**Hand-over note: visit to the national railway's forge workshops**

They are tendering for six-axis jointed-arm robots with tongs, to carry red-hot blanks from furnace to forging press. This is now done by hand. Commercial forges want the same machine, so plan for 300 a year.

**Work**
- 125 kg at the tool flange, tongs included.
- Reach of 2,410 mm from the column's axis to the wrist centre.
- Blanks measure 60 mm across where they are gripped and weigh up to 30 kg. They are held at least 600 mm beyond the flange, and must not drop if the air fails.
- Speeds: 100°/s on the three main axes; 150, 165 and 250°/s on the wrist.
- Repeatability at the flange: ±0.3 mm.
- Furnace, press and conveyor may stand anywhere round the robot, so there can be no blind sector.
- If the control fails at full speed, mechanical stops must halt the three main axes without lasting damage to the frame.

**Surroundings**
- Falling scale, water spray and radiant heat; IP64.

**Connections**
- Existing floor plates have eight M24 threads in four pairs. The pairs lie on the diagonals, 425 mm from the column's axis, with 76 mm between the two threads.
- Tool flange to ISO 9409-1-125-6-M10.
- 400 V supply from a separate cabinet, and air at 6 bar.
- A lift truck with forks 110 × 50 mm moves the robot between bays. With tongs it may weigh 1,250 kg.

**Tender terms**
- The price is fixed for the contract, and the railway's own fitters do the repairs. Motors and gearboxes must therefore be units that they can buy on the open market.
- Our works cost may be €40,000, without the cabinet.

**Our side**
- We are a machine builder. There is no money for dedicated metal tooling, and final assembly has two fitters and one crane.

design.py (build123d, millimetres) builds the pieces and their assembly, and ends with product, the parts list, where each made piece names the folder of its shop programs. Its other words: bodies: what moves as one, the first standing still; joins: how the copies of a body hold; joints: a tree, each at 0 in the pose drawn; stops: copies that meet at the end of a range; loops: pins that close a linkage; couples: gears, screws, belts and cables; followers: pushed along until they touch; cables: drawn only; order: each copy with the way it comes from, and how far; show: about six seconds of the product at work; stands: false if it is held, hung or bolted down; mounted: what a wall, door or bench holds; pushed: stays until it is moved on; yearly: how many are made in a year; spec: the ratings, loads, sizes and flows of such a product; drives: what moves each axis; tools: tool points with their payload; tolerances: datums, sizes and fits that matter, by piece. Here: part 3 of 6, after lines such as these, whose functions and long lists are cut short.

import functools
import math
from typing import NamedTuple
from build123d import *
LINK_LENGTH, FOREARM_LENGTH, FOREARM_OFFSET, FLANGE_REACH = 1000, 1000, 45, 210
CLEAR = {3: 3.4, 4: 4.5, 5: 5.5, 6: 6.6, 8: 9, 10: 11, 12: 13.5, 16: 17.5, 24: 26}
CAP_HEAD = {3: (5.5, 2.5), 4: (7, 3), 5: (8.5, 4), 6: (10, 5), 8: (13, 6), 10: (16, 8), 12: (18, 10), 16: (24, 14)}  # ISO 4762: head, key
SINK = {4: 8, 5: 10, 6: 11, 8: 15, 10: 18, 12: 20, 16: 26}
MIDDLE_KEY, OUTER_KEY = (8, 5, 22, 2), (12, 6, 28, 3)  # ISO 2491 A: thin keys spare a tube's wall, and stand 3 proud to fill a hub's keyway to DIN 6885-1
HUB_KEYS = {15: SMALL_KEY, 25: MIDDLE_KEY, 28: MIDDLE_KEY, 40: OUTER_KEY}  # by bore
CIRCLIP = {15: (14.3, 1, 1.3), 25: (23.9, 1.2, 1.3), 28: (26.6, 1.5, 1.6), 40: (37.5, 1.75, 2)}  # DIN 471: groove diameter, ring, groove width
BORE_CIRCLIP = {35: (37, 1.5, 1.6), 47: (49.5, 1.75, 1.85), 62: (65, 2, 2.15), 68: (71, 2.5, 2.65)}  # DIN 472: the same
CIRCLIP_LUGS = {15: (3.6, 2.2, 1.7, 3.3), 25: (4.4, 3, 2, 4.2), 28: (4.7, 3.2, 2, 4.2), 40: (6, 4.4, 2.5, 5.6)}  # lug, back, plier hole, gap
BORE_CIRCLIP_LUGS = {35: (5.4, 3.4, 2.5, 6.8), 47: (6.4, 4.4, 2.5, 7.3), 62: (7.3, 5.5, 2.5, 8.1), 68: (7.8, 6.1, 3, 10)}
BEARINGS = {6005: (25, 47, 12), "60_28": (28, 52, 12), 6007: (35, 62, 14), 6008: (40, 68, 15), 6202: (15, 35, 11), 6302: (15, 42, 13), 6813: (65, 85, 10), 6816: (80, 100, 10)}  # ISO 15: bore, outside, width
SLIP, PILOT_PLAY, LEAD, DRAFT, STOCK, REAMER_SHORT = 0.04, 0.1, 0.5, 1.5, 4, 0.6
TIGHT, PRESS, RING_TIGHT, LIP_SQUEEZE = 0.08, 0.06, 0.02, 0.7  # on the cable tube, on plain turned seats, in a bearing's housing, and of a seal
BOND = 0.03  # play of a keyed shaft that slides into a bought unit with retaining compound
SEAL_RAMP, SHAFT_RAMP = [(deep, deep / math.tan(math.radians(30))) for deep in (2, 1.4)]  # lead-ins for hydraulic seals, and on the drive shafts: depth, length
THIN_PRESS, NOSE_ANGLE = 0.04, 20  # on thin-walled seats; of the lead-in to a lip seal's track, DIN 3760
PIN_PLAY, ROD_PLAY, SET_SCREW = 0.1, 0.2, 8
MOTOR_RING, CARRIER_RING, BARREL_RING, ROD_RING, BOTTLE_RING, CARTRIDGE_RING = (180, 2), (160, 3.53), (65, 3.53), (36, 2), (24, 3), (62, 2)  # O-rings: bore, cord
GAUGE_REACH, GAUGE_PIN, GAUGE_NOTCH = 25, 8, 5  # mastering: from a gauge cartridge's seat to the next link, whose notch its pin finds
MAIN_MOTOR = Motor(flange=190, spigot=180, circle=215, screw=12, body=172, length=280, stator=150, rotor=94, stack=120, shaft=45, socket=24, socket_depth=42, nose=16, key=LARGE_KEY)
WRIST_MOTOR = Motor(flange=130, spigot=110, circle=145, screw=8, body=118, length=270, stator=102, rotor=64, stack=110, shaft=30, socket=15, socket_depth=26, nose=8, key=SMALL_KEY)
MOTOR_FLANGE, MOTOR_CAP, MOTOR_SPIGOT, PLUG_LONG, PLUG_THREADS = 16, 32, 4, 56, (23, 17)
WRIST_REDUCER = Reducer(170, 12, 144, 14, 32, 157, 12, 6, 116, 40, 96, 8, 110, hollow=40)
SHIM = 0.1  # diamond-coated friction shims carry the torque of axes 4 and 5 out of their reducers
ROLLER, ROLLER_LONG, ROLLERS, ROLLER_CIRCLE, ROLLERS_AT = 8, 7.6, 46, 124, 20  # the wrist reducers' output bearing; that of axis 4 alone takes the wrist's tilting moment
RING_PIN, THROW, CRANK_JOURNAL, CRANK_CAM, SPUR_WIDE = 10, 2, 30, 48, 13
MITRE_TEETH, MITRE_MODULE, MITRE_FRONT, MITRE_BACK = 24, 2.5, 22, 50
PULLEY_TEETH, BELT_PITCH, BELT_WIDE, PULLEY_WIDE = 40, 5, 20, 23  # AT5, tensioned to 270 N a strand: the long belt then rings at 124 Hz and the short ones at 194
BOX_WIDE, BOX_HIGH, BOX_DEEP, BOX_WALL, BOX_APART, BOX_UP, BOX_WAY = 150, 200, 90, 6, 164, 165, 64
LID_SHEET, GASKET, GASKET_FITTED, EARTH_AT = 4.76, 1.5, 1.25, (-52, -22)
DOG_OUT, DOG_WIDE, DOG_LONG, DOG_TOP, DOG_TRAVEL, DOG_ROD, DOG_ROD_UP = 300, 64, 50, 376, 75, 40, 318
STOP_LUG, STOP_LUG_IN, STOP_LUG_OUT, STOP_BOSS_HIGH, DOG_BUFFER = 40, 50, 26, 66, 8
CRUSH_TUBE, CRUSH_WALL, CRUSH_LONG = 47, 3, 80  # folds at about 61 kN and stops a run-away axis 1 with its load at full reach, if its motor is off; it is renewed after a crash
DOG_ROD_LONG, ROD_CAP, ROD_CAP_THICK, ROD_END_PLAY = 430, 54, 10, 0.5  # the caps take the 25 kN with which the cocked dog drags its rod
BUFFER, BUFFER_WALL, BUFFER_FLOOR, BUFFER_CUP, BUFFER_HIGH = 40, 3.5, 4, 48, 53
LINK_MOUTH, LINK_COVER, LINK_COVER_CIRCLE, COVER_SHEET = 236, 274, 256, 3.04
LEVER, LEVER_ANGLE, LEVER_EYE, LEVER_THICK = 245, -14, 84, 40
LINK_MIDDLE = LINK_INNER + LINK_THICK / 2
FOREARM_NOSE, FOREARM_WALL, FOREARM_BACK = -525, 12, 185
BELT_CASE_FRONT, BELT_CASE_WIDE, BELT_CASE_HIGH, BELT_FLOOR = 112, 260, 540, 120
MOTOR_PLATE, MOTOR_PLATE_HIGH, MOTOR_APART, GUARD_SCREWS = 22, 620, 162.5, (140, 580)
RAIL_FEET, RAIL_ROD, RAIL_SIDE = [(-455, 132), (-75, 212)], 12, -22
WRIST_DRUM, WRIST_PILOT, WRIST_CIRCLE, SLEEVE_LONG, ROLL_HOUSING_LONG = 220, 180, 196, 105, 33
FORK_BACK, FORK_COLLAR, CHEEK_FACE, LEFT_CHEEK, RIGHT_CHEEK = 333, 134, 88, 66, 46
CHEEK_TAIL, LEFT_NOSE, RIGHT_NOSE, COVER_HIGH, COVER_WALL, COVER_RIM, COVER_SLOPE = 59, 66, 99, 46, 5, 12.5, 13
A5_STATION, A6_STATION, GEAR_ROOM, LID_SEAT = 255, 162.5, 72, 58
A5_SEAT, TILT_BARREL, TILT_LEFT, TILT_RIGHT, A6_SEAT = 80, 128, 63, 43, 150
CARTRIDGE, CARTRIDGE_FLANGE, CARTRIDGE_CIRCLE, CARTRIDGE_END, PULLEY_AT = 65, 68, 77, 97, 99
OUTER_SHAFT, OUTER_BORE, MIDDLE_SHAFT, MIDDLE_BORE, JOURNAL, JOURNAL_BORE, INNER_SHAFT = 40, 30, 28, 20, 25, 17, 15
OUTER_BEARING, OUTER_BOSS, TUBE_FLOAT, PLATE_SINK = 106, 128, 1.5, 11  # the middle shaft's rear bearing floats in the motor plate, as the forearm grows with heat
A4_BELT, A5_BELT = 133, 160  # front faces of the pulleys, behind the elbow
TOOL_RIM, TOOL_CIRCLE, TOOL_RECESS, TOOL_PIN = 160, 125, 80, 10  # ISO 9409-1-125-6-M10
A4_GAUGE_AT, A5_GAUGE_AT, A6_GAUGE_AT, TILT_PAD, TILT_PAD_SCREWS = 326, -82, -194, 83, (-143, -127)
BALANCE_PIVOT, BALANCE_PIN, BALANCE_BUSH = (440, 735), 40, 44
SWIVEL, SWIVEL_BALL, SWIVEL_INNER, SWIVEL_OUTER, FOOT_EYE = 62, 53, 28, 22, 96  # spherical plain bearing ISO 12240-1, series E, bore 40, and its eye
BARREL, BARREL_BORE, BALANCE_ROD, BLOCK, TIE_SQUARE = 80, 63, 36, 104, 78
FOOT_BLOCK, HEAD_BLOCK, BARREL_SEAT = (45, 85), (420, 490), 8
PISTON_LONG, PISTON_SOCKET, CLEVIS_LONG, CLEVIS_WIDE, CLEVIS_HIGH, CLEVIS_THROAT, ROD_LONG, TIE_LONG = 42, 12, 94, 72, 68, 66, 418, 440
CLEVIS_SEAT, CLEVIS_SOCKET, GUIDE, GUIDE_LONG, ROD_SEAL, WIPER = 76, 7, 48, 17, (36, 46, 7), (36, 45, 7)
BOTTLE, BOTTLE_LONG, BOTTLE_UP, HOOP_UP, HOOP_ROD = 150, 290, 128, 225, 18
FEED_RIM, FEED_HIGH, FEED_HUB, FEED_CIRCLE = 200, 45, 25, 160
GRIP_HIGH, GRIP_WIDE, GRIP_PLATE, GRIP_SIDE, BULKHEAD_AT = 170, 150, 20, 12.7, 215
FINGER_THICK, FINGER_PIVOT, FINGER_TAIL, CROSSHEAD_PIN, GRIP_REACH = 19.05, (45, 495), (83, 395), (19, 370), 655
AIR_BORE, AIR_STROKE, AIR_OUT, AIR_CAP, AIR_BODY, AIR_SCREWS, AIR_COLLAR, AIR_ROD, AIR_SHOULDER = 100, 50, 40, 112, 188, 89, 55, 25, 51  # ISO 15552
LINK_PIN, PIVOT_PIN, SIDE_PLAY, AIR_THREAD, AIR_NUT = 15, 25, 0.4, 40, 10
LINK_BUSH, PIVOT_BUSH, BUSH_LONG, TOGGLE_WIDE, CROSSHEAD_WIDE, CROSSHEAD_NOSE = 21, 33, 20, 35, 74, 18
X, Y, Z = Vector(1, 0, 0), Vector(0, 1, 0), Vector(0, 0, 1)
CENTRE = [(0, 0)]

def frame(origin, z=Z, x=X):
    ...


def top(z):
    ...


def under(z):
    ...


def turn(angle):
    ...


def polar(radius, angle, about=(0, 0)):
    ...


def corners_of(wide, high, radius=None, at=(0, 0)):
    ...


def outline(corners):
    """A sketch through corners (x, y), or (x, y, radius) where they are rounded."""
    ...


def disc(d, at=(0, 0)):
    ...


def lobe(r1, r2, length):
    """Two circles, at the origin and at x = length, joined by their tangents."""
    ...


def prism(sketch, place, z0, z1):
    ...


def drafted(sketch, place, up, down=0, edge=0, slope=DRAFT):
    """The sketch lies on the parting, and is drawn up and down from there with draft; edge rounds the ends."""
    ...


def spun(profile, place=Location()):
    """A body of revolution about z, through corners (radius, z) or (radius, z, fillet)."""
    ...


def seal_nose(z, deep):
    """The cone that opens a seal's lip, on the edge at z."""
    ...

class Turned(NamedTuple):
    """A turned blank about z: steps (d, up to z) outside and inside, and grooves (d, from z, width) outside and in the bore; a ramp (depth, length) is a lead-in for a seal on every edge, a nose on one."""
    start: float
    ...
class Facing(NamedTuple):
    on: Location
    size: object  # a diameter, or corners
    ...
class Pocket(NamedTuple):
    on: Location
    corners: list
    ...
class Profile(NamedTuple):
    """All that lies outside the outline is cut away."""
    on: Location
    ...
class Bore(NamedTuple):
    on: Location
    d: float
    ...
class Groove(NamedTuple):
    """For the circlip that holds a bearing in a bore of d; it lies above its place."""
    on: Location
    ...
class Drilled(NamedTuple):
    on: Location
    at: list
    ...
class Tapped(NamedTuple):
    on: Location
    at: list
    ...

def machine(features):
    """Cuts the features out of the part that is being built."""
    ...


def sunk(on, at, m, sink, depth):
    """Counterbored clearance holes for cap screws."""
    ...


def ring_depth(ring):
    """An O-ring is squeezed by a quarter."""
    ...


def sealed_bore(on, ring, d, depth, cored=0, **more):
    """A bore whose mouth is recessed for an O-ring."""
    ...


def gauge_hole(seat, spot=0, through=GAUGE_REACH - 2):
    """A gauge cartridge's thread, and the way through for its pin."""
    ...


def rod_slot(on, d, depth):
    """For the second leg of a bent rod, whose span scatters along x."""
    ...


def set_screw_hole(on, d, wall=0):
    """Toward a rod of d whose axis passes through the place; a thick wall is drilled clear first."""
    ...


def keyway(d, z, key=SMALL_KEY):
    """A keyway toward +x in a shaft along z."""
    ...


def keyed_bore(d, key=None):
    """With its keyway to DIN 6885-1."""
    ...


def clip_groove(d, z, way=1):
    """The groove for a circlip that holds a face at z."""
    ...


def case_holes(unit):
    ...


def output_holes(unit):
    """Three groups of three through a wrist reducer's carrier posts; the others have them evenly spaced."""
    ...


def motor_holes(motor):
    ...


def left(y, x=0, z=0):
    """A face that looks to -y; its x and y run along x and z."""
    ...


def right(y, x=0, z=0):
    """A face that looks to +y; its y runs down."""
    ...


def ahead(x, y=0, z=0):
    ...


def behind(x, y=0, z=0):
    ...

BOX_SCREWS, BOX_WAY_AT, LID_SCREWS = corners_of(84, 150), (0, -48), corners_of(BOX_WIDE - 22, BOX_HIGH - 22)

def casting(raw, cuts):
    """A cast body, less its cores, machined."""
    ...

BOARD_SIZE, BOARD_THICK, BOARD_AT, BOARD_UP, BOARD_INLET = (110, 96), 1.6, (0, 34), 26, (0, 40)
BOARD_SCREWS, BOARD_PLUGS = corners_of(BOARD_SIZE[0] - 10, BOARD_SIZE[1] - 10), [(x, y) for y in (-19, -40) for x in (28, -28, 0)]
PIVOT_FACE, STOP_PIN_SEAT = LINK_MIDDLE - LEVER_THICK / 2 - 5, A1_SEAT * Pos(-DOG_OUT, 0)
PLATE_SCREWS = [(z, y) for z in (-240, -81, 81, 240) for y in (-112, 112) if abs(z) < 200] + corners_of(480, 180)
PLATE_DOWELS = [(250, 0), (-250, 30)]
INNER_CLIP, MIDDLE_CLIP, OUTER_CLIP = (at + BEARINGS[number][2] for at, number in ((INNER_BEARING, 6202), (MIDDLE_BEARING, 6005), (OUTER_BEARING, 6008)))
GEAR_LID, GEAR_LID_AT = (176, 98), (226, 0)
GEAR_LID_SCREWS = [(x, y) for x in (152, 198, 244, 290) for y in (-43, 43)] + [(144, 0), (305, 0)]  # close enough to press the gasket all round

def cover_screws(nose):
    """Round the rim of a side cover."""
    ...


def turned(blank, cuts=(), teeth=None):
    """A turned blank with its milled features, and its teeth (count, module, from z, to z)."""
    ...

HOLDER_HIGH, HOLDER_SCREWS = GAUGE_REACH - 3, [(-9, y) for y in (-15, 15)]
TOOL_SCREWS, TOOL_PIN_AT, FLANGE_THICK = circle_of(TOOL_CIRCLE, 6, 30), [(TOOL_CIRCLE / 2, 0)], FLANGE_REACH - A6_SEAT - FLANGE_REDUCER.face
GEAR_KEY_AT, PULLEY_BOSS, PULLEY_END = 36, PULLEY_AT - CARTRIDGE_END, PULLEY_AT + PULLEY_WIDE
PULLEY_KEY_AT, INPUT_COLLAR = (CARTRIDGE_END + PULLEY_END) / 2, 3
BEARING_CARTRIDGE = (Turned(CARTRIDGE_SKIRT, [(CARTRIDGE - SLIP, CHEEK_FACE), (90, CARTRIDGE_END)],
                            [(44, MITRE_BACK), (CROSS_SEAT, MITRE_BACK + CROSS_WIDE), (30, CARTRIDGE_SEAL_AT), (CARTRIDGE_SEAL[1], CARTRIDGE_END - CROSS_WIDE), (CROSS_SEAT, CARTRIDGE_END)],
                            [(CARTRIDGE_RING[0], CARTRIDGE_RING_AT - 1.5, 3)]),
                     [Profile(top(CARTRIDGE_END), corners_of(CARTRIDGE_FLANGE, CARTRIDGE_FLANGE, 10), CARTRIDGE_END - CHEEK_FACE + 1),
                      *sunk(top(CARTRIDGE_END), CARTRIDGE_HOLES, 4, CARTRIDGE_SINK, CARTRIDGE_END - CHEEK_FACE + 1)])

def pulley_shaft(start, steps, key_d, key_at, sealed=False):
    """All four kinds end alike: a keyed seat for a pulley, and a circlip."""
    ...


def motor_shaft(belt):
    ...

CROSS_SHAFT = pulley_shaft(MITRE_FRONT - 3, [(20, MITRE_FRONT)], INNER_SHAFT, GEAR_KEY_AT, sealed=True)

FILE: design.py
A5_INPUT_SHAFT = pulley_shaft(52, [(OUTER_SHAFT - BOND, A5_SEAT + WRIST_REDUCER.back - INPUT_COLLAR), (OUTER_SHAFT + 5, CARTRIDGE_END)], OUTER_SHAFT, 71)
A4_MOTOR_SHAFT, A5_MOTOR_SHAFT = motor_shaft(A4_BELT), motor_shaft(A5_BELT)


def make_bearing_cartridge():
    return turned(*BEARING_CARTRIDGE)


def make_cross_shaft():
    return turned(*CROSS_SHAFT)


def make_a5_input_shaft():
    return turned(*A5_INPUT_SHAFT)


def make_a4_motor_shaft():
    return turned(*A4_MOTOR_SHAFT)


def make_a5_motor_shaft():
    return turned(*A5_MOTOR_SHAFT)


def drive_shaft(d, bore, start, end, keys, groove):
    """One of the three nested shafts, with the groove for the circlip at its bearing."""
    return Turned(start, [(d, end)], [(bore, end)] if bore else (), [groove], lead=0, ramp=SHAFT_RAMP), [keyway(d, z, HUB_KEYS[d]) for z in keys]


TUBES_START, MIDDLE_END, SPIGOT, SPIGOT_LONG = FORK_BACK + 3 - FOREARM_LENGTH, FOREARM_BACK + BEARINGS["60_28"][2], 22, 40
OUTER_DRIVE = drive_shaft(OUTER_SHAFT, OUTER_BORE, TUBES_START, A4_BELT + PULLEY_WIDE, (TUBES_START + 24, A4_BELT + 4), clip_groove(OUTER_SHAFT, OUTER_BEARING, -1))
MIDDLE_DRIVE = drive_shaft(MIDDLE_SHAFT, MIDDLE_BORE, TUBES_START, MIDDLE_END, (A5_BELT + 11,), clip_groove(MIDDLE_SHAFT, FOREARM_BACK, -1))
INNER_DRIVE = drive_shaft(INNER_SHAFT, 0, A6_STATION + MITRE_FRONT - FOREARM_LENGTH, FOREARM_BACK + MOTOR_PLATE + 17, (A6_STATION + GEAR_KEY_AT - FOREARM_LENGTH, FOREARM_BACK + MOTOR_PLATE + 5),
                          clip_groove(INNER_SHAFT, INNER_CLIP - FOREARM_LENGTH))
# Pressed into the middle shaft, it carries the mitre gear; its collar is the bearing's shoulder and the seal's hardened track
MIDDLE_JOURNAL = (Turned(A5_STATION + MITRE_FRONT - FOREARM_LENGTH, [(JOURNAL, MIDDLE_CLIP - FOREARM_LENGTH), (MIDDLE_SHAFT, TUBES_START), (SPIGOT + THIN_PRESS, TUBES_START + SPIGOT_LONG)],
                         [(JOURNAL_BORE, TUBES_START + SPIGOT_LONG)], lead=0.3, bore_ramp=(0, 0), nose=seal_nose(TUBES_START, 1.4)),
                  [keyway(JOURNAL, A5_STATION + GEAR_KEY_AT - FOREARM_LENGTH, MIDDLE_KEY)])
# A sealed, greased needle bearing in the middle shaft keeps the hardened inner shaft from whirling
STEADY, STEADY_DEEP, TUBE_SEAL = (INNER_SHAFT, 21, 16), 200, (INNER_SHAFT, 21, 3)
TUBE_MOUTH, TUBE_END = under(TUBES_START), top(MIDDLE_END)
MIDDLE_SEATS = [Drilled(TUBE_MOUTH, CENTRE, STEADY[1] - RING_TIGHT, STEADY_DEEP, "ream"), Drilled(TUBE_MOUTH, CENTRE, STEADY[1] + 0.5, STEADY_DEEP - STEADY[2] - 2),
                Drilled(TUBE_MOUTH, CENTRE, SPIGOT, SPIGOT_LONG + 2, "ream"), Bore(TUBE_END, TUBE_SEAL[1], TUBE_SEAL[2] + 1, lead=0.3)]


def make_outer_shaft():
    return turned(*OUTER_DRIVE)


def make_middle_shaft():
    return turned(MIDDLE_DRIVE[0], MIDDLE_DRIVE[1] + MIDDLE_SEATS)


def make_inner_shaft():
    return turned(*INNER_DRIVE)


def make_middle_journal():
    return turned(*MIDDLE_JOURNAL)


def pin(d, grip, play=PIN_PLAY):
    """A headed pin with a circlip, centred on its grip."""
    return (Turned(-grip / 2 - 4, [(d + 6, -grip / 2), (d - play, grip / 2 + 6)], grooves=[clip_groove(d, grip / 2 + 0.3)]),)


FINGER_PACK, FINGER_LAYERS = 3 * BUSH_LONG + 2 * SIDE_PLAY, (-BUSH_LONG - SIDE_PLAY, BUSH_LONG + SIDE_PLAY)
STOP_PIN = (Turned(-STOP_LUG_IN, [(STOP_LUG + PRESS, STOP_LUG_OUT)], lead=1),)
ROD_ENDS = (under(-DOG_ROD_LONG / 2), top(DOG_ROD_LONG / 2))
STOP_ROD = (Turned(-DOG_ROD_LONG / 2, [(DOG_ROD, DOG_ROD_LONG / 2)], lead=0), [Tapped(end, CENTRE, 16, 33) for end in ROD_ENDS])
STOP_ROD_CAP = (Turned(0, [(ROD_CAP, ROD_CAP_THICK)], [(CLEAR[16], ROD_CAP_THICK)]),)
CRUSH_CUP = (Turned(0, [(BUFFER, BUFFER_CUP)], lead=0), [Bore(top(BUFFER_CUP), BUFFER - 2 * BUFFER_WALL, BUFFER_CUP - BUFFER_FLOOR, fit=False), Drilled(top(BUFFER_FLOOR), CENTRE, CLEAR[8], BUFFER_FLOOR + 0.5)])
STOP_TUBE = (Turned(0, [(CRUSH_TUBE, CRUSH_LONG)], [(CRUSH_TUBE - 2 * CRUSH_WALL, CRUSH_LONG)], lead=0),)
LEVER_PIN, FINGER_PIN, TOGGLE_PIN = pin(BALANCE_PIN, CLEVIS_WIDE, SLIP), pin(PIVOT_PIN, GRIP_WIDE + 2 * GRIP_SIDE), pin(LINK_PIN, FINGER_PACK)
SWIVEL_END = LINK_MIDDLE - PIVOT_FACE + SWIVEL_INNER / 2
TRUNNION = (Turned(-70, [(BALANCE_PIN + PRESS, 0), (48, SWIVEL_END - SWIVEL_INNER), (BALANCE_PIN - SLIP, SWIVEL_END + 8)], grooves=[clip_groove(BALANCE_PIN, SWIVEL_END)], lead=1),)
PISTON_GROOVE, ROD_RING_AT = (BARREL_BORE - 10, 17, 8), PISTON_LONG - 4
PISTON = (Turned(0, [(BARREL_BORE - 0.3, PISTON_LONG)], [(SINK[16], 16), (CLEAR[16], PISTON_LONG - PISTON_SOCKET), (BALANCE_ROD + 0.1, PISTON_LONG)], [PISTON_GROOVE],
                 bore_grooves=[(BALANCE_ROD + 2 * ring_depth(ROD_RING), ROD_RING_AT - 1.5, 3)]),)
ROD_GUIDE = (Turned(0, [(GUIDE + PRESS, GUIDE_LONG)], [(BALANCE_ROD + 0.15, GUIDE_LONG)]),)
OUTER_SPACER, INNER_SPACER = ((Turned(0, [(PIVOT_PIN + 9, long)], [(PIVOT_PIN + 0.5, long)]),) for long in ((GRIP_WIDE - FINGER_PACK) / 2 - SIDE_PLAY, BUSH_LONG))


def make_stop_pin():
    return turned(*STOP_PIN)


def make_stop_rod():
    return turned(*STOP_ROD)


def make_crush_tube():
    return turned(*STOP_TUBE)


def make_stop_rod_cap():
    return turned(*STOP_ROD_CAP)


def make_crush_cup():
    return turned(*CRUSH_CUP)


def make_lever_pin():
    return turned(*LEVER_PIN)


def make_trunnion_pin():
    return turned(*TRUNNION)


def make_pivot_pin():
    return turned(*FINGER_PIN)


def make_toggle_pin():
    return turned(*TOGGLE_PIN)


def make_piston():
    return turned(*PISTON)


def make_rod_guide():
    return turned(*ROD_GUIDE)


def make_outer_spacer():
    return turned(*OUTER_SPACER)


def make_inner_spacer():
    return turned(*INNER_SPACER)


BARREL_END = HEAD_BLOCK[0] + BARREL_SEAT
BALANCE_BARREL = (Turned(FOOT_BLOCK[1] - BARREL_SEAT, [(BARREL, BARREL_END)], [(BARREL_BORE, BARREL_END)], lead=0, bore_ramp=SEAL_RAMP),)
PISTON_ROD = (Turned(0, [(BALANCE_ROD, ROD_LONG)], lead=0, ramp=SEAL_RAMP), [Tapped(end, CENTRE, 16, 33) for end in (under(0), top(ROD_LONG))])


def make_balancer_barrel():
    return turned(*BALANCE_BARREL)


def make_piston_rod():
    return turned(*PISTON_ROD)


# ================================================================ milled and cut pieces
def plate(corners, z0, z1, cuts=()):
    """An outline from z0 to z1, with its features."""
    with BuildPart() as part:
        extrude(top(z0) * outline(corners), z1 - z0, dir=Z)
        machine(cuts)
    return part.part


# The outer motors' seats are 2 wide of their spigots, to tension the belts; the middle shaft's bearing lies ahead of the middle one
SPIGOT_DEEP, TUBE_BEARING_DEEP = MOTOR_SPIGOT + 0.5, BEARINGS["60_28"][2] + TUBE_FLOAT
WRIST_MOTOR_PLATE = (corners_of(MOTOR_PLATE_HIGH, BELT_CASE_WIDE - 2, 26), 0, MOTOR_PLATE, [
    *[Bore(Pos(x, 0, MOTOR_PLATE), WRIST_MOTOR.spigot + 2, MOTOR_PLATE + 1, lead=1) for x in (-MOTOR_APART, MOTOR_APART)],
    Bore(top(MOTOR_PLATE), WRIST_MOTOR.spigot, SPIGOT_DEEP),
    Bore(under(0), BEARINGS["60_28"][1], TUBE_BEARING_DEEP, lead=1),
    Bore(under(TUBE_BEARING_DEEP), 44, MOTOR_PLATE - SPIGOT_DEEP - TUBE_BEARING_DEEP + 1, lead=0, fit=False),
    *[Tapped(Pos(x, 0, MOTOR_PLATE), motor_holes(WRIST_MOTOR), 8, MOTOR_PLATE + 1) for x in (-MOTOR_APART, 0, MOTOR_APART)],
    *sunk(top(MOTOR_PLATE), PLATE_SCREWS, 8, PLATE_SINK, MOTOR_PLATE + 1),
    Drilled(top(MOTOR_PLATE), corners_of(*GUARD_SCREWS[::-1]), CLEAR[8], MOTOR_PLATE + 1),
    Drilled(top(MOTOR_PLATE), PLATE_DOWELS, 10.1, MOTOR_PLATE + 1, "ream")])
DOG_HIGH, DOG_RELIEF = DOG_TOP - DOG_ROD_UP, 12  # its inner side falls back from the drip lip
STOP_DOG = ([(DOG_WIDE / 2, DOG_HIGH, 3), (DOG_RELIEF - DOG_WIDE / 2, DOG_HIGH, 3), (-DOG_WIDE / 2, 22, 3), (-DOG_WIDE / 2, -DOG_WIDE / 2, 3), (DOG_WIDE / 2, -DOG_WIDE / 2, 3)], -DOG_LONG / 2, DOG_LONG / 2,
            [Bore(top(DOG_LONG / 2), DOG_ROD + ROD_PLAY, DOG_LONG + 1, lead=1)])

TIE_RODS, HEAD_TOP, OIL_WAY, HOOP_FEET = corners_of(TIE_SQUARE, TIE_SQUARE), 168, HEAD_BLOCK[0] + 24, (63, HEAD_BLOCK[1] - 17)
GUIDE_AT, PISTON_END = HEAD_BLOCK[0] + 32, HEAD_BLOCK[0] + 18  # the piston stays clear of the head until the buffer has folded
BOTTLE_SEAT, GAUGE_PORT, FILL_PORT = frame((BOTTLE_UP, 0, HEAD_BLOCK[0]), -Z), Pos(118, 0, HEAD_BLOCK[1]), Pos(68, 0, HEAD_BLOCK[1])
BREATHER = right(BLOCK / 2 - 2, 0, HOOP_FEET[0])  # for the room behind the piston
HOOP_SCREWS = [Pos(BLOCK / 2 - 7, 0, HOOP_FEET[0]), left(0, HEAD_TOP - 12, HOOP_FEET[1])]
FOOT_JIG, HEAD_JIG = set_screw_hole(HOOP_SCREWS[0], HOOP_ROD, FOOT_BLOCK[1] - HOOP_FEET[0]), set_screw_hole(HOOP_SCREWS[1], HOOP_ROD, 36)
BALANCER_HEAD = ([(-BLOCK / 2, -BLOCK / 2, 10), (BLOCK / 2 + 6, -BLOCK / 2, 30), (HEAD_TOP, -32, 12), (HEAD_TOP, 32, 12), (BLOCK / 2 + 6, BLOCK / 2, 30), (-BLOCK / 2, BLOCK / 2, 10)], *HEAD_BLOCK, [
    Bore(under(HEAD_BLOCK[0]), BARREL + 0.3, BARREL_SEAT, lead=1),
    *sealed_bore(under(BARREL_END), BARREL_RING, 56, GUIDE_AT - BARREL_END, lead=0, fit=False),
    Bore(under(BARREL_END), BARREL_BORE + 0.5, PISTON_END - BARREL_END, cored=54, lead=0, fit=False),
    Bore(under(GUIDE_AT), GUIDE, GUIDE_LONG),
    Bore(under(GUIDE_AT + GUIDE_LONG), ROD_SEAL[1], ROD_SEAL[2] + 1, lead=0.3),
    Drilled(under(HEAD_BLOCK[0]), TIE_RODS, CLEAR[10], HEAD_BLOCK[1] - HEAD_BLOCK[0] + 1),
    Drilled(BOTTLE_SEAT, CENTRE, BOTTLE_RING[0] + 2 * BOTTLE_RING[1], ring_depth(BOTTLE_RING), "flat"),
    Tapped(BOTTLE_SEAT * top(-ring_depth(BOTTLE_RING)), CENTRE, 22, 17, 1.5),
    Bore(top(HEAD_BLOCK[1]), *WIPER[1:]),
    Bore(top(HEAD_BLOCK[1] - WIPER[2]), BALANCE_ROD + 0.4, 7),
    *[cut for port in (GAUGE_PORT, FILL_PORT) for cut in (Tapped(port, CENTRE, 12, 15, 1.5), Drilled(port * top(-19), CENTRE, 5, HEAD_BLOCK[1] - OIL_WAY - 19))],
    Tapped(behind(HEAD_TOP, 0, OIL_WAY), CENTRE, 16, 14, 1.5),
    Drilled(behind(HEAD_TOP, 0, OIL_WAY), CENTRE, 14.5, 142),
    rod_slot(behind(HEAD_TOP, 0, HOOP_FEET[1]), HOOP_ROD, 22)])
FOOT_CUTS = [
    *[Bore(side * top(LEVER_THICK / 2 + STOCK), FOOT_EYE - 10, STOCK, lead=0, fit=False) for side in (left(0), right(0))],
    Bore(right(LEVER_THICK / 2), SWIVEL - RING_TIGHT, (LEVER_THICK + SWIVEL_OUTER) / 2, lead=1),
    Groove(right(SWIVEL_OUTER / 2), SWIVEL),
    Bore(left(-LEVER_THICK / 2), SWIVEL - 6, (LEVER_THICK - SWIVEL_OUTER) / 2 + 1, fit=False),
    Facing(top(FOOT_BLOCK[1]), corners_of(BLOCK + 8, BLOCK + 8)),
    Bore(top(FOOT_BLOCK[1]), BARREL + 0.3, BARREL_SEAT, lead=1),
    Tapped(top(FOOT_BLOCK[1]), TIE_RODS, 10, 25),
    Drilled(top(FOOT_BLOCK[1] - BARREL_SEAT), [(0, 26)], 8, 19),
    Drilled(BREATHER * top(2), CENTRE, 22, 2, "flat"), Tapped(BREATHER, CENTRE, 10, 10, 1), Drilled(BREATHER, CENTRE, 6, 25),
    Drilled(behind(BLOCK / 2, 0, HOOP_FEET[0]), CENTRE, HOOP_ROD + ROD_PLAY, 22, "ream"),
]


@functools.cache
def foot_casting():
    r, z0, z1 = FOOT_EYE / 2, FOOT_BLOCK[0], FOOT_BLOCK[1] + STOCK
    with BuildPart() as body:
        add(drafted(outline(corners_of(BLOCK, z1 - z0, 5, (0, (z0 + z1) / 2))), left(0), BLOCK / 2, BLOCK / 2, edge=3))
        add(drafted(outline([(-r, z0 + 8), (-r, -r, r - 1), (r, -r, r - 1), (r, z0 + 8)]), left(0), LEVER_THICK / 2 - 2, LEVER_THICK / 2 - 2, edge=3))
        add(drafted(disc(FOOT_EYE - 16), left(0), LEVER_THICK / 2 + 3, LEVER_THICK / 2 + 3))
    return body.part, []


def clevis_slot(high, wide, throat):
    """The gap of a fork whose pin lies along z and whose mouth looks along +x, cut from both sides."""
    return [Pocket(side, corners_of(throat + high, wide, 8.5, ((high - throat) / 2, 0)), high / 2 + 0.5) for side in (left(-high / 2), right(high / 2))]


CLEVIS_SCREW = right(0, 0, (CLEVIS_WIDE + LEVER_THICK) / 4)  # keeps the pin from turning in the clevis
ROD_CLEVIS = ([(-CLEVIS_LONG, -CLEVIS_HIGH / 2, 8), (CLEVIS_HIGH / 2, -CLEVIS_HIGH / 2, 32), (CLEVIS_HIGH / 2, CLEVIS_HIGH / 2, 32), (-CLEVIS_LONG, CLEVIS_HIGH / 2, 8)], -CLEVIS_WIDE / 2, CLEVIS_WIDE / 2, [
    Bore(top(CLEVIS_WIDE / 2), BALANCE_PIN, CLEVIS_WIDE + 1, lead=1),
    *clevis_slot(CLEVIS_HIGH, LEVER_THICK + 2, CLEVIS_THROAT),
    *set_screw_hole(CLEVIS_SCREW, BALANCE_PIN, CLEVIS_HIGH / 2),
    Bore(ahead(-CLEVIS_LONG), BALANCE_ROD + 0.1, CLEVIS_SOCKET),
    Drilled(ahead(CLEVIS_SOCKET - CLEVIS_LONG), CENTRE, CLEAR[16], 32),
    Drilled(behind(-CLEVIS_THROAT), CENTRE, SINK[16], CLEVIS_SEAT - CLEVIS_THROAT, "flat")])


# Both holders have the gauge cartridge's seat at their origin
HOLDER_BACK = FOREARM_LENGTH + FOREARM_NOSE - SLEEVE_LONG - ROLL_HOUSING_LONG - A4_GAUGE_AT
HOLDER_FACE, ARM_SCREWS = ahead(HOLDER_BACK - 20), [(x - A6_GAUGE_AT, 0) for x in TILT_PAD_SCREWS]
ROLL_HOLDER = (corners_of(20, 48, 3, (HOLDER_BACK - 10, 0)), -HOLDER_HIGH, 0, [*gauge_hole(top(0)), *sunk(HOLDER_FACE, HOLDER_SCREWS, 5, 10, 21)])
FLANGE_HOLDER = (corners_of(88, 22, 3, (33, 0)), -HOLDER_HIGH, 0, [*gauge_hole(top(0)), *sunk(top(0), ARM_SCREWS, 5, 10, HOLDER_HIGH + 1)])


def make_roll_gauge_holder():
    return plate(*ROLL_HOLDER)


def make_flange_gauge_holder():
    return plate(*FLANGE_HOLDER)


def make_motor_plate():
    return plate(*WRIST_MOTOR_PLATE)


def make_stop_dog():
    return plate(*STOP_DOG)


def make_balancer_head():
    return plate(*BALANCER_HEAD[:3], BALANCER_HEAD[3] + HEAD_JIG)


def make_balancer_foot():
    return casting(foot_casting(), FOOT_CUTS + FOOT_JIG)


def make_rod_clevis():
    return plate(*ROD_CLEVIS)


SIDE_SCREWS, SHIELD_SCREWS = [(-66, 0), (-24, 0), (24, 0), (66, 0)], [(0, -22), (0, 22)]
SIDE_DOWELS, GRIP_SCREWS = [(-45, 0), (45, 0)], [polar(FEED_CIRCLE / 2, a) for a in (30, 150, 210, 330)]  # a key reaches these four past the cylinder


def edge_threads(z):
    sides = (left(-GRIP_WIDE / 2, 0, z), right(GRIP_WIDE / 2, 0, z))
    return [*[cut for side in sides for cut in (Tapped(side, SIDE_SCREWS, 8, 15), Drilled(side, SIDE_DOWELS, 10, 11, "ream"))], Tapped(behind(GRIP_HIGH / 2, 0, z), SHIELD_SCREWS, 6, 15)]


GRIPPER_BASE = (corners_of(GRIP_HIGH, GRIP_WIDE, 4), -6, GRIP_PLATE, [
    Profile(under(-6), TOOL_RECESS - SLIP, 6), Drilled(under(0), TOOL_PIN_AT, TOOL_PIN + 0.1, 12, "ream"), Bore(under(-6), 48, GRIP_PLATE + 7, fit=False),
    *sunk(top(GRIP_PLATE), GRIP_SCREWS, 10, 9, GRIP_PLATE + 1), *edge_threads(GRIP_PLATE / 2)])
BULKHEAD = (corners_of(GRIP_HIGH, GRIP_WIDE, 4), 0, GRIP_PLATE, [
    Bore(under(0), AIR_COLLAR + 0.1, GRIP_PLATE + 1, lead=1), Drilled(under(0), corners_of(AIR_SCREWS, AIR_SCREWS), CLEAR[10], GRIP_PLATE + 1),
    Drilled(under(0), GRIP_SCREWS, 20, GRIP_PLATE + 1, "flat"), *edge_threads(GRIP_PLATE / 2)])
CROSSHEAD_LONG = CROSSHEAD_PIN[1] - BULKHEAD_AT - AIR_SHOULDER - AIR_OUT - AIR_NUT
CROSSHEAD = (corners_of(CROSSHEAD_LONG + CROSSHEAD_NOSE, CROSSHEAD_WIDE, 10, ((CROSSHEAD_NOSE - CROSSHEAD_LONG) / 2, 0)), -FINGER_PACK / 2, FINGER_PACK / 2, [
    Drilled(top(FINGER_PACK / 2), [(0, -CROSSHEAD_PIN[0]), (0, CROSSHEAD_PIN[0])], LINK_BUSH, FINGER_PACK + 1, "ream"),
    *clevis_slot(CROSSHEAD_WIDE, BUSH_LONG + 2 * SIDE_PLAY, 25), Tapped(ahead(-CROSSHEAD_LONG), CENTRE, 20, AIR_THREAD - AIR_NUT + 5, 1.5)])


def make_gripper_base():
    return plate(*GRIPPER_BASE)


def make_bulkhead():
    return plate(*BULKHEAD)


def make_crosshead():
    return plate(*CROSSHEAD)


def blank(corners, thick, holes=(), windows=(), reamed=(), tapped=()):
    """A piece of sheet: holes and reamed holes (points, d), windows (corners), tapped holes (points, thread)."""
    face = top(thick)
    return corners, 0, thick, [*[Drilled(face, at, d, thick + 1) for at, d in holes], *[Pocket(face, window, thick) for window in windows],
                               *[Drilled(top(thick + LEAD), at, d, thick + 2, "ream") for at, d in reamed], *[Tapped(face, at, m, thick + 2) for at, m in tapped]]


# The gripper's flat pieces have x along the tool
FRAME_AT = (GRIP_PLATE / 2, BULKHEAD_AT + GRIP_PLATE / 2)
SIDE_HOLES, SIDE_PINS = ([(z, x) for z in FRAME_AT for x, _ in row] for row in (SIDE_SCREWS, SIDE_DOWELS))
SIDE_NOSE = 28
SIDE_HALF = [(0, GRIP_HIGH / 2, 4), (270, GRIP_HIGH / 2, 80), (FINGER_PIVOT[1] + SIDE_NOSE, FINGER_PIVOT[0] + 26, 24)]
SIDE_PLATE = blank(SIDE_HALF + [(x, -y, r) for x, y, r in SIDE_HALF[::-1]], GRIP_SIDE, [(SIDE_HOLES, CLEAR[8])], [corners_of(170, 90, 24, (117, 0)), corners_of(170, 80, 24, (365, 0))],
                   [([(FINGER_PIVOT[1], side * FINGER_PIVOT[0]) for side in (-1, 1)], PIVOT_PIN), (SIDE_PINS, 10)])
# Set screws hold the pivot pins, so that the fingers turn on their bushes
PIVOT_SCREWS = [behind(FINGER_PIVOT[1], side * FINGER_PIVOT[0], GRIP_SIDE / 2) for side in (-1, 1)]
SIDE_JIG = [Tapped(place * top(SIDE_NOSE), CENTRE, 5, SIDE_NOSE - PIVOT_PIN / 2 + 2) for place in PIVOT_SCREWS]
JAW_VEE = GRIP_REACH - 38
FINGER = blank([(FINGER_TAIL[1] - 15, FINGER_TAIL[0] + 24, 16), (FINGER_TAIL[1] - 22, FINGER_TAIL[0] - 10, 16), (FINGER_PIVOT[1] - 8, 16, 26), (552, 34, 60), (JAW_VEE - 26, 22, 4), (JAW_VEE, 36, 4), (JAW_VEE + 26, 22, 4),
                (GRIP_REACH, 22, 4), (GRIP_REACH, 46, 10), (556, 72, 120), (FINGER_PIVOT[1], 76, 120)], FINGER_THICK)
FINGER_EYES = [Bore(Pos(*at[::-1], FINGER_THICK), d, FINGER_THICK + 1) for at, d in ((FINGER_PIVOT, PIVOT_BUSH), (FINGER_TAIL, LINK_BUSH))]
TOGGLE_LONG = math.dist(FINGER_TAIL, CROSSHEAD_PIN)
TOGGLE = blank(corners_of(TOGGLE_LONG + TOGGLE_WIDE, TOGGLE_WIDE, 17, (TOGGLE_LONG / 2, 0)), FINGER_THICK, reamed=[([(0, 0), (TOGGLE_LONG, 0)], LINK_BUSH)])
VALVE_AT, VALVE_SIDE, VALVE_SCREWS = 150, 48, [(-34, -10), (34, 10)]
SHIELD_HOLES = [(z, y) for z in FRAME_AT for _, y in SHIELD_SCREWS]
SHIELD_FLAT, SHIELD_WIDE, SHIELD_HIGH, SHIELD_BEND, SHIELD_CORNER = 252, GRIP_WIDE - 2, 95, 5, 8  # its bright upstand shades valve and hoses from the billet
SHIELD_WINDOW = [(*corner, 8) for corner in ((24, -58), (62, -58), (62, -20), (208, -20), (208, 30), (62, 30), (62, 58), (24, 58))]  # for the fittings, and a key on the tongs' screws
SHIELD_CUTS = blank([], LID_SHEET, [(SHIELD_HOLES, CLEAR[6])], [SHIELD_WINDOW], tapped=[([(VALVE_AT + x, y - VALVE_SIDE) for x, y in VALVE_SCREWS], 4)])[3]
GEAR_ROOM_LID = blank(corners_of(*GEAR_LID, 9, GEAR_LID_AT), COVER_SHEET, [(GEAR_LID_SCREWS, CLEAR[4])])
LID_GASKET = blank(corners_of(*GEAR_LID, 9, GEAR_LID_AT), GASKET, [(GEAR_LID_SCREWS, CLEAR[4])], [corners_of(144, GEAR_ROOM, 3, (224, 0))])
POWER_SCREWS, DATA_SCREWS = corners_of(32, 130), corners_of(32, 32)  # heavy connector size 24 B; M23 flange socket
AIR_INLET_AT = (44, -48)
POWER_LID = blank(corners_of(BOX_WIDE, BOX_HIGH, 12), LID_SHEET, [(LID_SCREWS, CLEAR[5]), ([AIR_INLET_AT], 16.5)], [corners_of(36, 112, 3)], tapped=[(POWER_SCREWS, 4)])
DATA_LID = blank(corners_of(BOX_WIDE, BOX_HIGH, 12), LID_SHEET, [(LID_SCREWS, CLEAR[5]), (CENTRE, 24)], tapped=[(DATA_SCREWS, 4)])
GASKET_WINDOW = [(i * x, j * y) for i, j, order in ((1, 1, 1), (-1, 1, -1), (-1, -1, 1), (1, -1, -1)) for x, y in [(BOX_WIDE / 2 - 7, BOX_HIGH / 2 - 28), (BOX_WIDE / 2 - 28, BOX_HIGH / 2 - 7)][::order]]
BOX_GASKET = blank(corners_of(BOX_WIDE, BOX_HIGH, 12), GASKET, [(LID_SCREWS, CLEAR[5])], [GASKET_WINDOW])


def cheek_gasket(nose):
    """Under the rim of a side cover."""
    angle = math.degrees(math.acos((nose - CHEEK_TAIL) / A5_STATION))

    def rim(inset):
        ends = ((nose - inset, 180, 90 - angle / 2, 0), (CHEEK_TAIL - inset, 0, angle / 2, A5_STATION))
        return [(*polar(r / math.cos(math.radians(half)), middle + side * half, (x, 0)), r - 0.5) for r, middle, half, x in ends for side in (-1, 1)]

    return blank(rim(0), GASKET, [(cover_screws(nose), CLEAR[5])], [rim(COVER_RIM)])


LEFT_GASKET, RIGHT_GASKET = cheek_gasket(LEFT_NOSE), cheek_gasket(RIGHT_NOSE)


def make_side_plate():
    return plate(*SIDE_PLATE[:3], SIDE_PLATE[3] + SIDE_JIG)


def make_finger():
    return plate(*FINGER[:3], FINGER_EYES)


def make_toggle_link():
    return plate(*TOGGLE)


def make_heat_shield():
    back, front = SHIELD_FLAT + SHIELD_BEND, SHIELD_FLAT + SHIELD_BEND + LID_SHEET
    section = [(0, 0), (front, 0, SHIELD_BEND + LID_SHEET), (front, SHIELD_HIGH), (back, SHIELD_HIGH), (back, LID_SHEET, SHIELD_BEND), (0, LID_SHEET)]
    with BuildPart() as part:
        extrude(Plane.XZ * outline(section), SHIELD_WIDE / 2, both=True)
        fillet(part.edges().filter_by(Axis.Z).group_by(Axis.X)[0] + part.edges().filter_by(Axis.X).group_by(Axis.Z)[-1], SHIELD_CORNER)
        machine(SHIELD_CUTS)
    return part.part


def make_gear_lid():
    return plate(*GEAR_ROOM_LID)


def make_power_lid():
    return plate(*POWER_LID)


def make_data_lid():
    return plate(*DATA_LID)


def make_box_gasket():
    return plate(*BOX_GASKET)


def make_lid_gasket():
    return plate(*LID_GASKET)


def make_left_gasket():
    return plate(*LEFT_GASKET)


def make_right_gasket():
    return plate(*RIGHT_GASKET)


def make_link_cover():
    with BuildPart() as part:
        extrude(disc(LINK_COVER), COVER_SHEET)
        with PolarLocations(LINK_COVER_CIRCLE / 2, 6):
            Hole(CLEAR[6] / 2)
    return part.part


def make_resolver_board():
    return plate(*blank(corners_of(*BOARD_SIZE), BOARD_THICK, [(BOARD_SCREWS, 3.2)]))


# ================================================================ bent rods, as corners in a plane, with their bend radius
HOOP = ([(BLOCK / 2 - 20, HOOP_FEET[0]), (HOOP_UP, HOOP_FEET[0]), (HOOP_UP, HOOP_FEET[1]), (HEAD_TOP - 20, HOOP_FEET[1])], 45, HOOP_ROD)
RAIL = ([(RAIL_FEET[0][0], RAIL_FEET[0][1] - 14), (RAIL_FEET[0][0], 212), (RAIL_FEET[1][0], 304), (RAIL_FEET[1][0], RAIL_FEET[1][1] - 14)], 30, RAIL_ROD)


def bent(corners, radius, d):
    with BuildPart() as part:
        with BuildLine(Plane.XZ) as path:
            FilletPolyline(*corners, radius=radius)
        with BuildSketch(Plane(path.wire() @ 0, z_dir=path.wire() % 0)):
            Circle(d / 2)
        sweep()
    return part.part


def make_accumulator_hoop():
    return bent(*HOOP)


def make_hose_rail():
    return bent(*RAIL)


# ================================================================ bought: standard parts
def ring(bore, outside, z0, z1):
    return spun([(bore / 2, z0), (outside / 2, z0), (outside / 2, z1), (bore / 2, z1)])


def hexagon(across, z0, z1):
    with BuildSketch() as sketch:
        RegularPolygon(across / 2, 6, major_radius=False)
    return prism(sketch.sketch, top(0), z0, z1)


@functools.cache
def make_screw(m, length):
    head, key = CAP_HEAD[m]
    with BuildPart() as part:
        add(spun([(0, -length), (m / 2 - 0.5, -length), (m / 2, 0.5 - length), (m / 2, 0), (head / 2, 0), (head / 2, 0.9 * m), (head / 2 - 0.09 * m, m), (0, m)]))
        add(hexagon(key, 0.45 * m, m), mode=Mode.SUBTRACT)
    return part.part


@functools.cache
def make_set_screw():
    return Turned(-SET_SCREW, [(5, 0)]).solid() - hexagon(2.5, -2.3, 0)


def make_nut(m, across, high):
    return hexagon(across, 0, high) - ring(0, m, 0, high)


def make_tie_rod():
    return Turned(-TIE_LONG, [(10, 0)]).solid()


@functools.cache
def make_dowel(d, long):
    return Turned(0, [(d, long)], lead=1).solid()


@functools.cache
def make_key(key):
    """Drawn in its keyway, under a shaft's crown at z = 0."""
    wide, high, long, deep = key
    with BuildPart() as part:
        with BuildSketch(Plane.XY.offset(-deep)):
            SlotOverall(long, wide)
        extrude(amount=high)
    return part.part


def lugged_ring(groove, thick, lugs, way):
    """It lies on its groove's floor, and thins toward its lugs on +x; way is 1 on a shaft and -1 in a bore."""
    lug, back, hole, gap = lugs
    floor, across = disc(groove), gap / 2 + hole
    band, ears = (edge - floor if way > 0 else floor - edge for edge in (disc(groove + way * 1.6 * back, (-way * 0.2 * back, 0)), disc(groove + way * 2 * lug)))
    with BuildPart() as part:
        with BuildSketch():
            add(ears)
            Rectangle(groove, gap + 4 * hole, align=(Align.MIN, Align.CENTER), mode=Mode.INTERSECT)
            add(band)
            Rectangle(groove, gap, align=(Align.MIN, Align.CENTER), mode=Mode.SUBTRACT)
            with Locations(*[(math.sqrt((groove / 2 + way * 0.55 * lug) ** 2 - across**2), side * across) for side in (-1, 1)]):
                Circle(hole / 2, mode=Mode.SUBTRACT)
        extrude(amount=thick)
    return part.part


@functools.cache
def make_circlip(d):
    return lugged_ring(*CIRCLIP[d][:2], CIRCLIP_LUGS[d], 1)


@functools.cache
def make_bore_circlip(d):
    return lugged_ring(*BORE_CIRCLIP[d][:2], BORE_CIRCLIP_LUGS[d], -1)


NEEDLE, NEEDLES, NEEDLE_LONG = 2, 20, 9


def make_needle_cup():
    bore, outside, wide = STEADY
    return Turned(0, [(outside, wide)], [(bore + 0.2, wide)], bore_grooves=[(bore + 2 * NEEDLE + 0.1, (wide - NEEDLE_LONG) / 2 - 1, NEEDLE_LONG + 2)]).solid()


def make_needle_cage():
    bore, _, wide = STEADY
    with BuildPart() as part:
        add(ring(bore + 1.2, bore + 3, (wide - NEEDLE_LONG) / 2 - 0.9, (wide + NEEDLE_LONG) / 2 + 0.9))
        with Locations(top(wide / 2)), PolarLocations((bore + NEEDLE) / 2, NEEDLES):
            Cylinder(NEEDLE / 2 - 0.01, NEEDLE_LONG)
    return part.part


def make_swivel_inner_ring():
    with BuildPart() as part:
        Sphere(SWIVEL_BALL / 2)
        add(ring(BALANCE_PIN, SWIVEL, -SWIVEL_INNER / 2, SWIVEL_INNER / 2), mode=Mode.INTERSECT)
    return part.part


def make_swivel_outer_ring():
    with BuildPart() as part:
        Cylinder(SWIVEL / 2, SWIVEL_OUTER)
        Sphere(SWIVEL_BALL / 2 + 0.05, mode=Mode.SUBTRACT)
    return part.part


def raceway(number, play=0):
    bore, outside, wide = BEARINGS[number]
    land, deep = bore / 2 + 0.16 * (outside - bore) + play, 0.06 * (outside - bore)
    return [(land, 0), (land, 0.35 * wide + play), (land - deep, 0.35 * wide + play), (land - deep, 0.65 * wide - play), (land, 0.65 * wide - play), (land, wide)]


@functools.cache
def make_inner_ring(number):
    bore, _, wide = BEARINGS[number]
    return spun([(bore / 2, wide), (bore / 2, 0), *raceway(number)])


@functools.cache
def make_outer_ring(number):
    _, outside, wide = BEARINGS[number]
    return spun([(outside / 2, wide), (outside / 2, 0), *raceway(number, 0.05)])


@functools.cache
def make_seal(bore, outside, wide):
    """A lip seal; its open side looks along +z."""
    r, rim, back = bore / 2 - LIP_SQUEEZE, outside / 2, min(2.5, wide / 2)
    return spun([(r, 0), (rim, 0), (rim, wide), (rim - 1.5, wide), (rim - 1.5, back), (r + 1.5, back), (r + 1.5, wide - 1), (r, wide - 1)])


O_RING_CORD, O_RING_AT = 3.53, -8


@functools.cache
def make_o_ring(bore, cord):
    with BuildPart() as part:
        Torus((bore + cord) / 2, cord / 2)
    return part.part


@functools.cache
def make_buffer(d, high, m, stud):
    return spun([(0, -stud), (m / 2, -stud), (m / 2, 0), (d / 2, 0), (d / 2, high, 3), (0, high)])


def make_stop_sleeve():
    return Turned(0, [(CRUSH_TUBE + 7, DOG_BUFFER)], [(DOG_ROD - 0.6, DOG_BUFFER)], lead=1).solid()


def make_bush(bore, outside, long, press):
    """As sold; pressing it in closes its bore by most of the interference."""
    return Turned(-long / 2, [(outside + press, long / 2)], [(bore + press, long / 2)]).solid()


def make_piston_seal():
    d, z, wide = PISTON_GROOVE
    return ring(d, BARREL_BORE + 2 * LIP_SQUEEZE, z + 0.3, z + wide - 0.3)


@functools.cache
def make_oil_plug():
    return Turned(-12, [(16, 0), (21, 3)]).solid() - hexagon(8, -4.5, 3)


def make_cap(hole, head):
    """A push-in rubber cap."""
    r = hole / 2
    return spun([(0, 0), (r - 3, 0), (r - 3, -11), (r - 0.5, -11), (r + LIP_SQUEEZE, -9), (r + LIP_SQUEEZE, 0), (head / 2, 0), (head / 2, 3, 2), (0, 5)])


POWER_WAYS = [((0, 14), 24), ((4, -16), 13), ((-14, -12), 13), ((21, -4), 12)]  # place and diameter: trunk, motors 1 and 2, air
DATA_WAYS = [((0, -4), 16), ((18, 4), 8), ((-18, 4), 8)]
TRUNK_WAYS = [((13, 6), 24), ((-10, -13), 16), ((-15, 12), 12)]
BOX_GROMMET = 20


@functools.cache
def make_grommet(hole, long, *ways):
    """Pushed into a hole as far as its collar; the hole squeezes it onto what runs through its ways."""
    with BuildPart() as part:
        add(Turned(-long, [(hole + 2 * LIP_SQUEEZE, 0), (hole + 10, 3)], lead=1).solid())
        machine([Drilled(top(3), [at], d, long + 3, "flat") for at, d in ways])
    return part.part


def make_earth_lug():
    with BuildPart() as part:
        extrude(lobe(5, 2.5, 11), 1.7)
        add(behind(0, 0, 2.75) * ring(0, 5.5, 10, 18))
        machine([Drilled(top(2), CENTRE, 6.4, 2, "flat"), Drilled(behind(18, 0, 2.75), CENTRE, 3.8, 7, "flat")])
    return part.part


@functools.cache
def make_gauge_cartridge():
    """A spring keeps its pin drawn back. A dial gauge, screwed on in place of the cap, pushes the pin out, and shows where it stands deepest in the notch."""
    tip, r = 2.5 - GAUGE_REACH, GAUGE_PIN / 2
    with BuildPart() as part:
        add(spun([(0, tip), (r, tip + r), (r, -8), (5, -8), (5, 0), (6, 0), (6, 12, 1), (0, 12)]))
        add(hexagon(13, 0, 5))
    return part.part


def make_standoff():
    with BuildPart() as part:
        add(hexagon(5.5, 0, BOARD_UP - BOX_WALL))
        add(ring(0, 3, -5, 0))
        add(ring(0, 3, BOARD_UP - BOX_WALL - 8, BOARD_UP), mode=Mode.SUBTRACT)
    return part.part


# ================================================================ bought: servo motors, flange on z = 0, body along +z
def motor_levels(motor):
    """Where the stack, the rear bearing's wall, the brake and the cap begin."""
    stack = MOTOR_FLANGE + 28
    return stack, stack + motor.stack + 24, stack + motor.stack + 40, motor.length - MOTOR_CAP


def motor_sockets(motor):
    """Power and brake, then resolver: radial on the main motors, angled forward on the wrist motors."""
    if motor is MAIN_MOTOR:
        return [frame((motor.body / 2 + 16, y, 150), X, Z) for y in (-22, 22)]
    return [frame((motor.body / 2 + 18, y, 176), -Z) for y in (-17, 17)]


def octagon(across, diagonal, radius):
    flat = diagonal / math.sqrt(2) - across / 2
    return [(*polar(side * flat, a + 90, polar(across / 2, a)), radius) for a in range(0, 360, 90) for side in (-1, 1)]


@functools.cache
def make_motor_housing(motor):
    _, wall, brake, cap = motor_levels(motor)
    diagonal = motor.circle - CAP_HEAD[motor.screw][0] - 6
    with BuildPart() as part:
        extrude(outline(corners_of(motor.flange, motor.flange, 18)), MOTOR_FLANGE)
        extrude(outline(octagon(motor.body - 5, diagonal - 5, 8)), cap)
        for z0, z1 in ((0, MOTOR_FLANGE + 22), (wall - 16, cap)):  # end shields
            add(prism(outline(octagon(motor.body, diagonal, 8)), top(0), z0, z1))
        add(Turned(-MOTOR_SPIGOT, [(motor.spigot - PILOT_PLAY, 1)]).solid())
        at = motor_sockets(motor)[0].position
        with Locations((at.X - 12, 0, at.Z) if motor is MAIN_MOTOR else (at.X - 3, 0, at.Z + 16)):
            Box(*((24, 80, 44) if motor is MAIN_MOTOR else (36, 66, 32)))
        add([socket * ring(d - 5, d, -1, 10) for socket, d in zip(motor_sockets(motor), PLUG_THREADS)])
        add([ring(0, motor.stator, MOTOR_FLANGE, wall), ring(0, motor.stator, brake, cap), ring(0, 1.8 * motor.shaft, 0, cap), ring(0, motor.shaft + 0.2, -MOTOR_SPIGOT, 0)], mode=Mode.SUBTRACT)
        machine([Drilled(top(MOTOR_FLANGE), motor_holes(motor), motor.screw + 2, MOTOR_FLANGE)])
    return part.part


@functools.cache
def make_motor_cap(motor):
    cap = motor_levels(motor)[3]
    with BuildPart() as part:
        add(drafted(outline(octagon(motor.body, motor.body + 4, 0.25 * motor.body)), top(cap), MOTOR_CAP, edge=6, slope=4))
        add(ring(0, motor.stator - 6, cap, motor.length - 4), mode=Mode.SUBTRACT)
    return part.part


@functools.cache
def make_shaft_plug(motor):
    """Over the shaft's end, where a crank can turn the axis by hand."""
    return hexagon(motor.shaft / 2, motor.length, motor.length + 8)


@functools.cache
def make_stator(motor):
    stack = motor_levels(motor)[0]
    with BuildPart() as part:
        with BuildSketch(Plane.XY.offset(stack)):
            Circle(motor.stator / 2)
            Circle(motor.rotor / 2 + 0.8, mode=Mode.SUBTRACT)
            with PolarLocations(motor.rotor / 2, 18):
                Rectangle(8, 2.5, mode=Mode.SUBTRACT)
        extrude(amount=motor.stack)
        add(spun(corners_of((motor.stator - motor.rotor) / 2 - 9, motor.stack + 36, 4, ((motor.stator + motor.rotor) / 4 + 0.5, stack + motor.stack / 2))))  # winding
    return part.part


@functools.cache
def make_rotor(motor):
    stack, _, _, cap = motor_levels(motor)
    with BuildPart() as part:
        add(Turned(-motor.nose, [(motor.shaft, stack), (motor.rotor, stack + motor.stack), (motor.shaft, cap - 2), (20, cap + 22)]).solid())
        add(prism(keyed_bore(motor.socket, motor.key), top(-motor.nose), 0, motor.socket_depth), mode=Mode.SUBTRACT)
    return part.part


@functools.cache
def make_motor_bearing(motor):
    return Turned(0, [(1.8 * motor.shaft, MOTOR_FLANGE)], [(motor.shaft + 0.06, MOTOR_FLANGE)]).solid()


@functools.cache
def make_brake(motor):
    _, _, brake, cap = motor_levels(motor)
    return Turned(brake, [(0.85 * motor.stator, cap)], [(motor.shaft + 1, cap)], [(0.7 * motor.stator, brake + 8, 3)]).solid()


@functools.cache
def make_resolver(motor):
    cap = motor_levels(motor)[3]
    return Turned(cap, [(66, cap + 4), (52, cap + 22)], [(20.6, cap + 22)]).solid()


@functools.cache
def make_plug(d):
    """Keyed, with a coupling nut; power and resolver differ in size."""
    return Turned(0, [(d + 5, 18), (d + 1, PLUG_LONG - 12), (d - 3, PLUG_LONG)], [(d, 11), (0, PLUG_LONG)]).solid()


# ================================================================ bought: cycloidal reducers
MAIN_BEARING_WIDE, FRONT_BEARING_AT, CRANK_END = 16, 28, 46
CRANK_ANGLES = (90, 210, 330)


def crank_circle(unit):
    return (unit.sun + unit.spur) * unit.module / 2


def disc_levels(unit):
    """The two discs share the room between the main bearings: where each begins, and their width."""
    first = MAIN_BEARING_WIDE + 2 - unit.back
    wide = (FRONT_BEARING_AT - 2 - first) / 2
    return (first, first + wide + 0.5), wide


def posts(unit, grow=0):
    """The carrier's three posts, which pass through windows in the discs."""
    inner, outer = unit.hollow / 2 + 24, unit.pin_circle / 2 - 24
    with BuildSketch() as sketch:
        with PolarLocations(0, 3, 30):
            add(outline([(inner - grow, -0.25 * inner - grow, 8 + grow), (outer + grow, -0.35 * outer - grow, 14 + grow), (outer + grow, 0.35 * outer + grow, 14 + grow), (inner - grow, 0.25 * inner + grow, 8 + grow)]))
    return sketch.sketch


def roller_track():
    """The two vees of a crossed roller bearing, ground into case and carrier."""
    return spun([polar((ROLLER + SLIP) / math.sqrt(2), angle, (ROLLER_CIRCLE / 2, ROLLERS_AT)) for angle in range(0, 360, 90)])

def make_crossed_rollers():
    """In their cage, each square to the last."""
    with BuildPart() as part:
        add(ring(ROLLER_CIRCLE - 1, ROLLER_CIRCLE + 1, ROLLERS_AT - ROLLER + 1, ROLLERS_AT + ROLLER - 1))
        with Locations(*[turn(360 * k / ROLLERS) * Pos(ROLLER_CIRCLE / 2, 0, ROLLERS_AT) * Rot(0, 45 if k % 2 else -45, 0) for k in range(ROLLERS)]):
            Cylinder(ROLLER / 2, ROLLER_LONG)
    return part.part


def make_friction_shim():
    """Between a wrist reducer's output and its casting."""
    unit = WRIST_REDUCER
    with BuildPart() as part:
        add(ring(unit.hollow + 18, unit.output - 1, 0, SHIM))
        machine([Drilled(top(1), output_holes(unit), CLEAR[unit.out_screw], 2, "flat")])
    return part.part


@functools.cache
def make_reducer_case(unit):
    with BuildPart() as part:
        if unit.pins:
            seat = unit.pilot - 14
            add(Turned(-unit.back, [(unit.pilot - PILOT_PLAY, 0), (unit.flange, unit.flange_high), (unit.pilot, unit.front)], [(seat, MAIN_BEARING_WIDE - unit.back), (unit.pin_circle, FRONT_BEARING_AT), (seat, FRONT_BEARING_AT + MAIN_BEARING_WIDE), (unit.output + 0.2, unit.front)],
                       [(unit.pilot - 5.6, O_RING_AT - 2.4, 4.8)], lead=1).solid())
            add(make_ring_pins(unit), mode=Mode.SUBTRACT)
        elif unit is WRIST_REDUCER:
            add(Turned(-unit.flange_high, [(unit.flange, 0), (unit.pilot - SLIP, unit.front)], [(unit.output + 0.1, unit.front)]).solid())
            add([ring(0, ROLLER_CIRCLE + 2, ROLLERS_AT - ROLLER - 0.5, ROLLERS_AT + ROLLER + 0.5), roller_track()], mode=Mode.SUBTRACT)
        else:
            add(Turned(-unit.back, [(unit.pilot - SLIP, 0), (unit.flange, unit.flange_high), (unit.pilot, unit.front)], [(unit.output + 0.1, unit.front)]).solid())
        machine([Drilled(top(unit.flange_high), case_holes(unit), CLEAR[unit.case_screw], 2 * unit.flange_high)])
    return part.part


@functools.cache
def make_ring_pins(unit):
    levels, wide = disc_levels(unit)
    with BuildPart() as part:
        with BuildSketch(Plane.XY.offset(levels[0] - 1)):
            with PolarLocations(unit.pin_circle / 2, unit.pins):
                Circle(RING_PIN / 2)
        extrude(amount=2 * wide + 2)
    return part.part


@functools.cache
def make_main_bearing(unit):
    return Turned(0, [(unit.pilot - 14, MAIN_BEARING_WIDE)], [(unit.output + 0.1, MAIN_BEARING_WIDE)]).solid()
